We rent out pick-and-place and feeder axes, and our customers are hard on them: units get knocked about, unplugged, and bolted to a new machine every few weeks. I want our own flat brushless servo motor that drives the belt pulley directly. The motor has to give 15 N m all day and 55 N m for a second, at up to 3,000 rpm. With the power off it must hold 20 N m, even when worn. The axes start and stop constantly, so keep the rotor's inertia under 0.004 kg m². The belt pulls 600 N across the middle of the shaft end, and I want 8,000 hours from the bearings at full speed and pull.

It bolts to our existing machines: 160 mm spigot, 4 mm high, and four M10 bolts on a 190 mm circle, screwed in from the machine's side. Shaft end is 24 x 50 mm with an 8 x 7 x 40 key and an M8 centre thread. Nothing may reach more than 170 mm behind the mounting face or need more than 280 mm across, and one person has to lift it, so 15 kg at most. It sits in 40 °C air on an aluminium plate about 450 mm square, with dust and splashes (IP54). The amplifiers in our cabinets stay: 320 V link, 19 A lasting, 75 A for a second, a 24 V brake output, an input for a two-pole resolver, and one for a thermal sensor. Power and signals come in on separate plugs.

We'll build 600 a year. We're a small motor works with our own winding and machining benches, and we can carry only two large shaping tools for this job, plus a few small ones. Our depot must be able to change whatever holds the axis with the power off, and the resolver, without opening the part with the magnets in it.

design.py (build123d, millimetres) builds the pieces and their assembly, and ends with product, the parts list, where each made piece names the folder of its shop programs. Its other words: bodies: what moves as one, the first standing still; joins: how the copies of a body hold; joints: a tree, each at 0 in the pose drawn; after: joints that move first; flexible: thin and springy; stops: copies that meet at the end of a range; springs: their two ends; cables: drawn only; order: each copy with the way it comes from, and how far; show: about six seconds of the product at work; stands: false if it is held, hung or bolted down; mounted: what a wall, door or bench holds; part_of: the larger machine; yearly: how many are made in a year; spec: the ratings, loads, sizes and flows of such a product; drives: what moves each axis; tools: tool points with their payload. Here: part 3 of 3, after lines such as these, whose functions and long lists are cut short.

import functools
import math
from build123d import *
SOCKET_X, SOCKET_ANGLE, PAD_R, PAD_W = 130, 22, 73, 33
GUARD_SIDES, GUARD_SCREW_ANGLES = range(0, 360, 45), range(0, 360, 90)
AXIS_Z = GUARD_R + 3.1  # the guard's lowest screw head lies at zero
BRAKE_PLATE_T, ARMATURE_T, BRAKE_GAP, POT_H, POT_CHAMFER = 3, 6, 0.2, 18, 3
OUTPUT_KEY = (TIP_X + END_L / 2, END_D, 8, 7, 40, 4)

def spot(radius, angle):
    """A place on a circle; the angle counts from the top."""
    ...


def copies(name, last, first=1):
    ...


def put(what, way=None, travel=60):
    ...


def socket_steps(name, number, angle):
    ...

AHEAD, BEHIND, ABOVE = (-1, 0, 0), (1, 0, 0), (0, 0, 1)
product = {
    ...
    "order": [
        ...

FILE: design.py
        {"group": "flange", "steps": [put("Flange-1"), put("Shaft seal-1", BEHIND)]},
        put("@flange", AHEAD, 90), put(copies("Flange screw", 4), AHEAD, 90),
        put("Brake hub-1", BEHIND), put("Brake circlip-1", BEHIND), put("Brake plate-1", BEHIND), put(copies("Brake spacer", 3), BEHIND),
        {"group": "lined disc", "steps": [put("Brake disc-1"), put("Brake lining-1", AHEAD), put("Brake lining-2", BEHIND)]},
        put("@lined disc", BEHIND), put("Brake armature-1", BEHIND),
        {"group": "brake magnet", "steps": [put("Brake pot-1"), put("Lead grommet-1", BEHIND), put("Brake coil-1", AHEAD), put(copies("Brake spring", 9), AHEAD)]},
        put("@brake magnet", BEHIND), put(copies("Brake screw", 3), BEHIND),
        put("Resolver carrier-1", BEHIND), put(["Resolver stator-1", "Resolver rotor-1"], BEHIND), put("Resolver nut-1", BEHIND),
        put("Resolver clamp ring-1", BEHIND), put(copies("Clamp screw", 3), BEHIND),
        put(copies("Board spacer", 2), BEHIND), put("Signal board-1", BEHIND), put(copies("Board screw", 2), BEHIND),
        put("Cover O-ring-1", BEHIND),
        {"group": "cover", "steps": [put("Rear cover-1"), *socket_steps("Signal socket-1", 1, SOCKET_ANGLE), *socket_steps("Power socket-1", 2, -SOCKET_ANGLE),
                                     put("Dock plug-1", AHEAD), put(copies("Plug washer", 2), BEHIND), put(copies("Plug screw", 2), BEHIND)]},
        put("@cover", BEHIND), put(copies("Cover washer", 4), BEHIND), put(copies("Cover screw", 4), BEHIND, 70),
        put(copies("Box spacer", 4), ABOVE), put("Terminal board-1", ABOVE), put(copies("Box screw", 4), ABOVE),
        put("Lid gasket-1", ABOVE), put("Box lid-1", ABOVE), put(copies("Lid washer", 4), ABOVE), put(copies("Lid screw", 4), ABOVE),
        put("Guard-1", BEHIND, 170), put(copies("Guard spacer", 4), AHEAD),
        *[put(f"Guard screw-{k}", (0, *spot(1, a))) for k, a in enumerate(GUARD_SCREW_ANGLES, 1)], put("Rating plate-1", ABOVE),
        put("Output key-1", ABOVE, 130),
        put(copies("Mounting washer", 4), AHEAD), put(copies("Mounting bolt", 4), AHEAD, 70),
    ],
    "show": [{"move": {"brake": BRAKE_GAP}, "seconds": 0.3}, {"move": {"shaft": 90}, "seconds": 1}, {"move": {"shaft": -135}, "seconds": 1.4},
             {"move": {"shaft": 720}, "seconds": 3, "steady": True}, {"move": {"brake": 0}, "seconds": 0.3}],
    "stands": False,
    "mounted": ["Flange-1"],
    "part_of": "robot or machine axis",
    "spec": {
        "grams": 14600,
        "ip": 54,
        "mates": [["Flange-1", "PCD 190"]],
        "loads": [{"joint": "shaft", "newton_metres": 55}, {"on": "Shaft-1", "newtons": 600, "way": [0, 0, -1], "at": [OUTPUT_KEY[0], 0, AXIS_Z]}],
    },
}
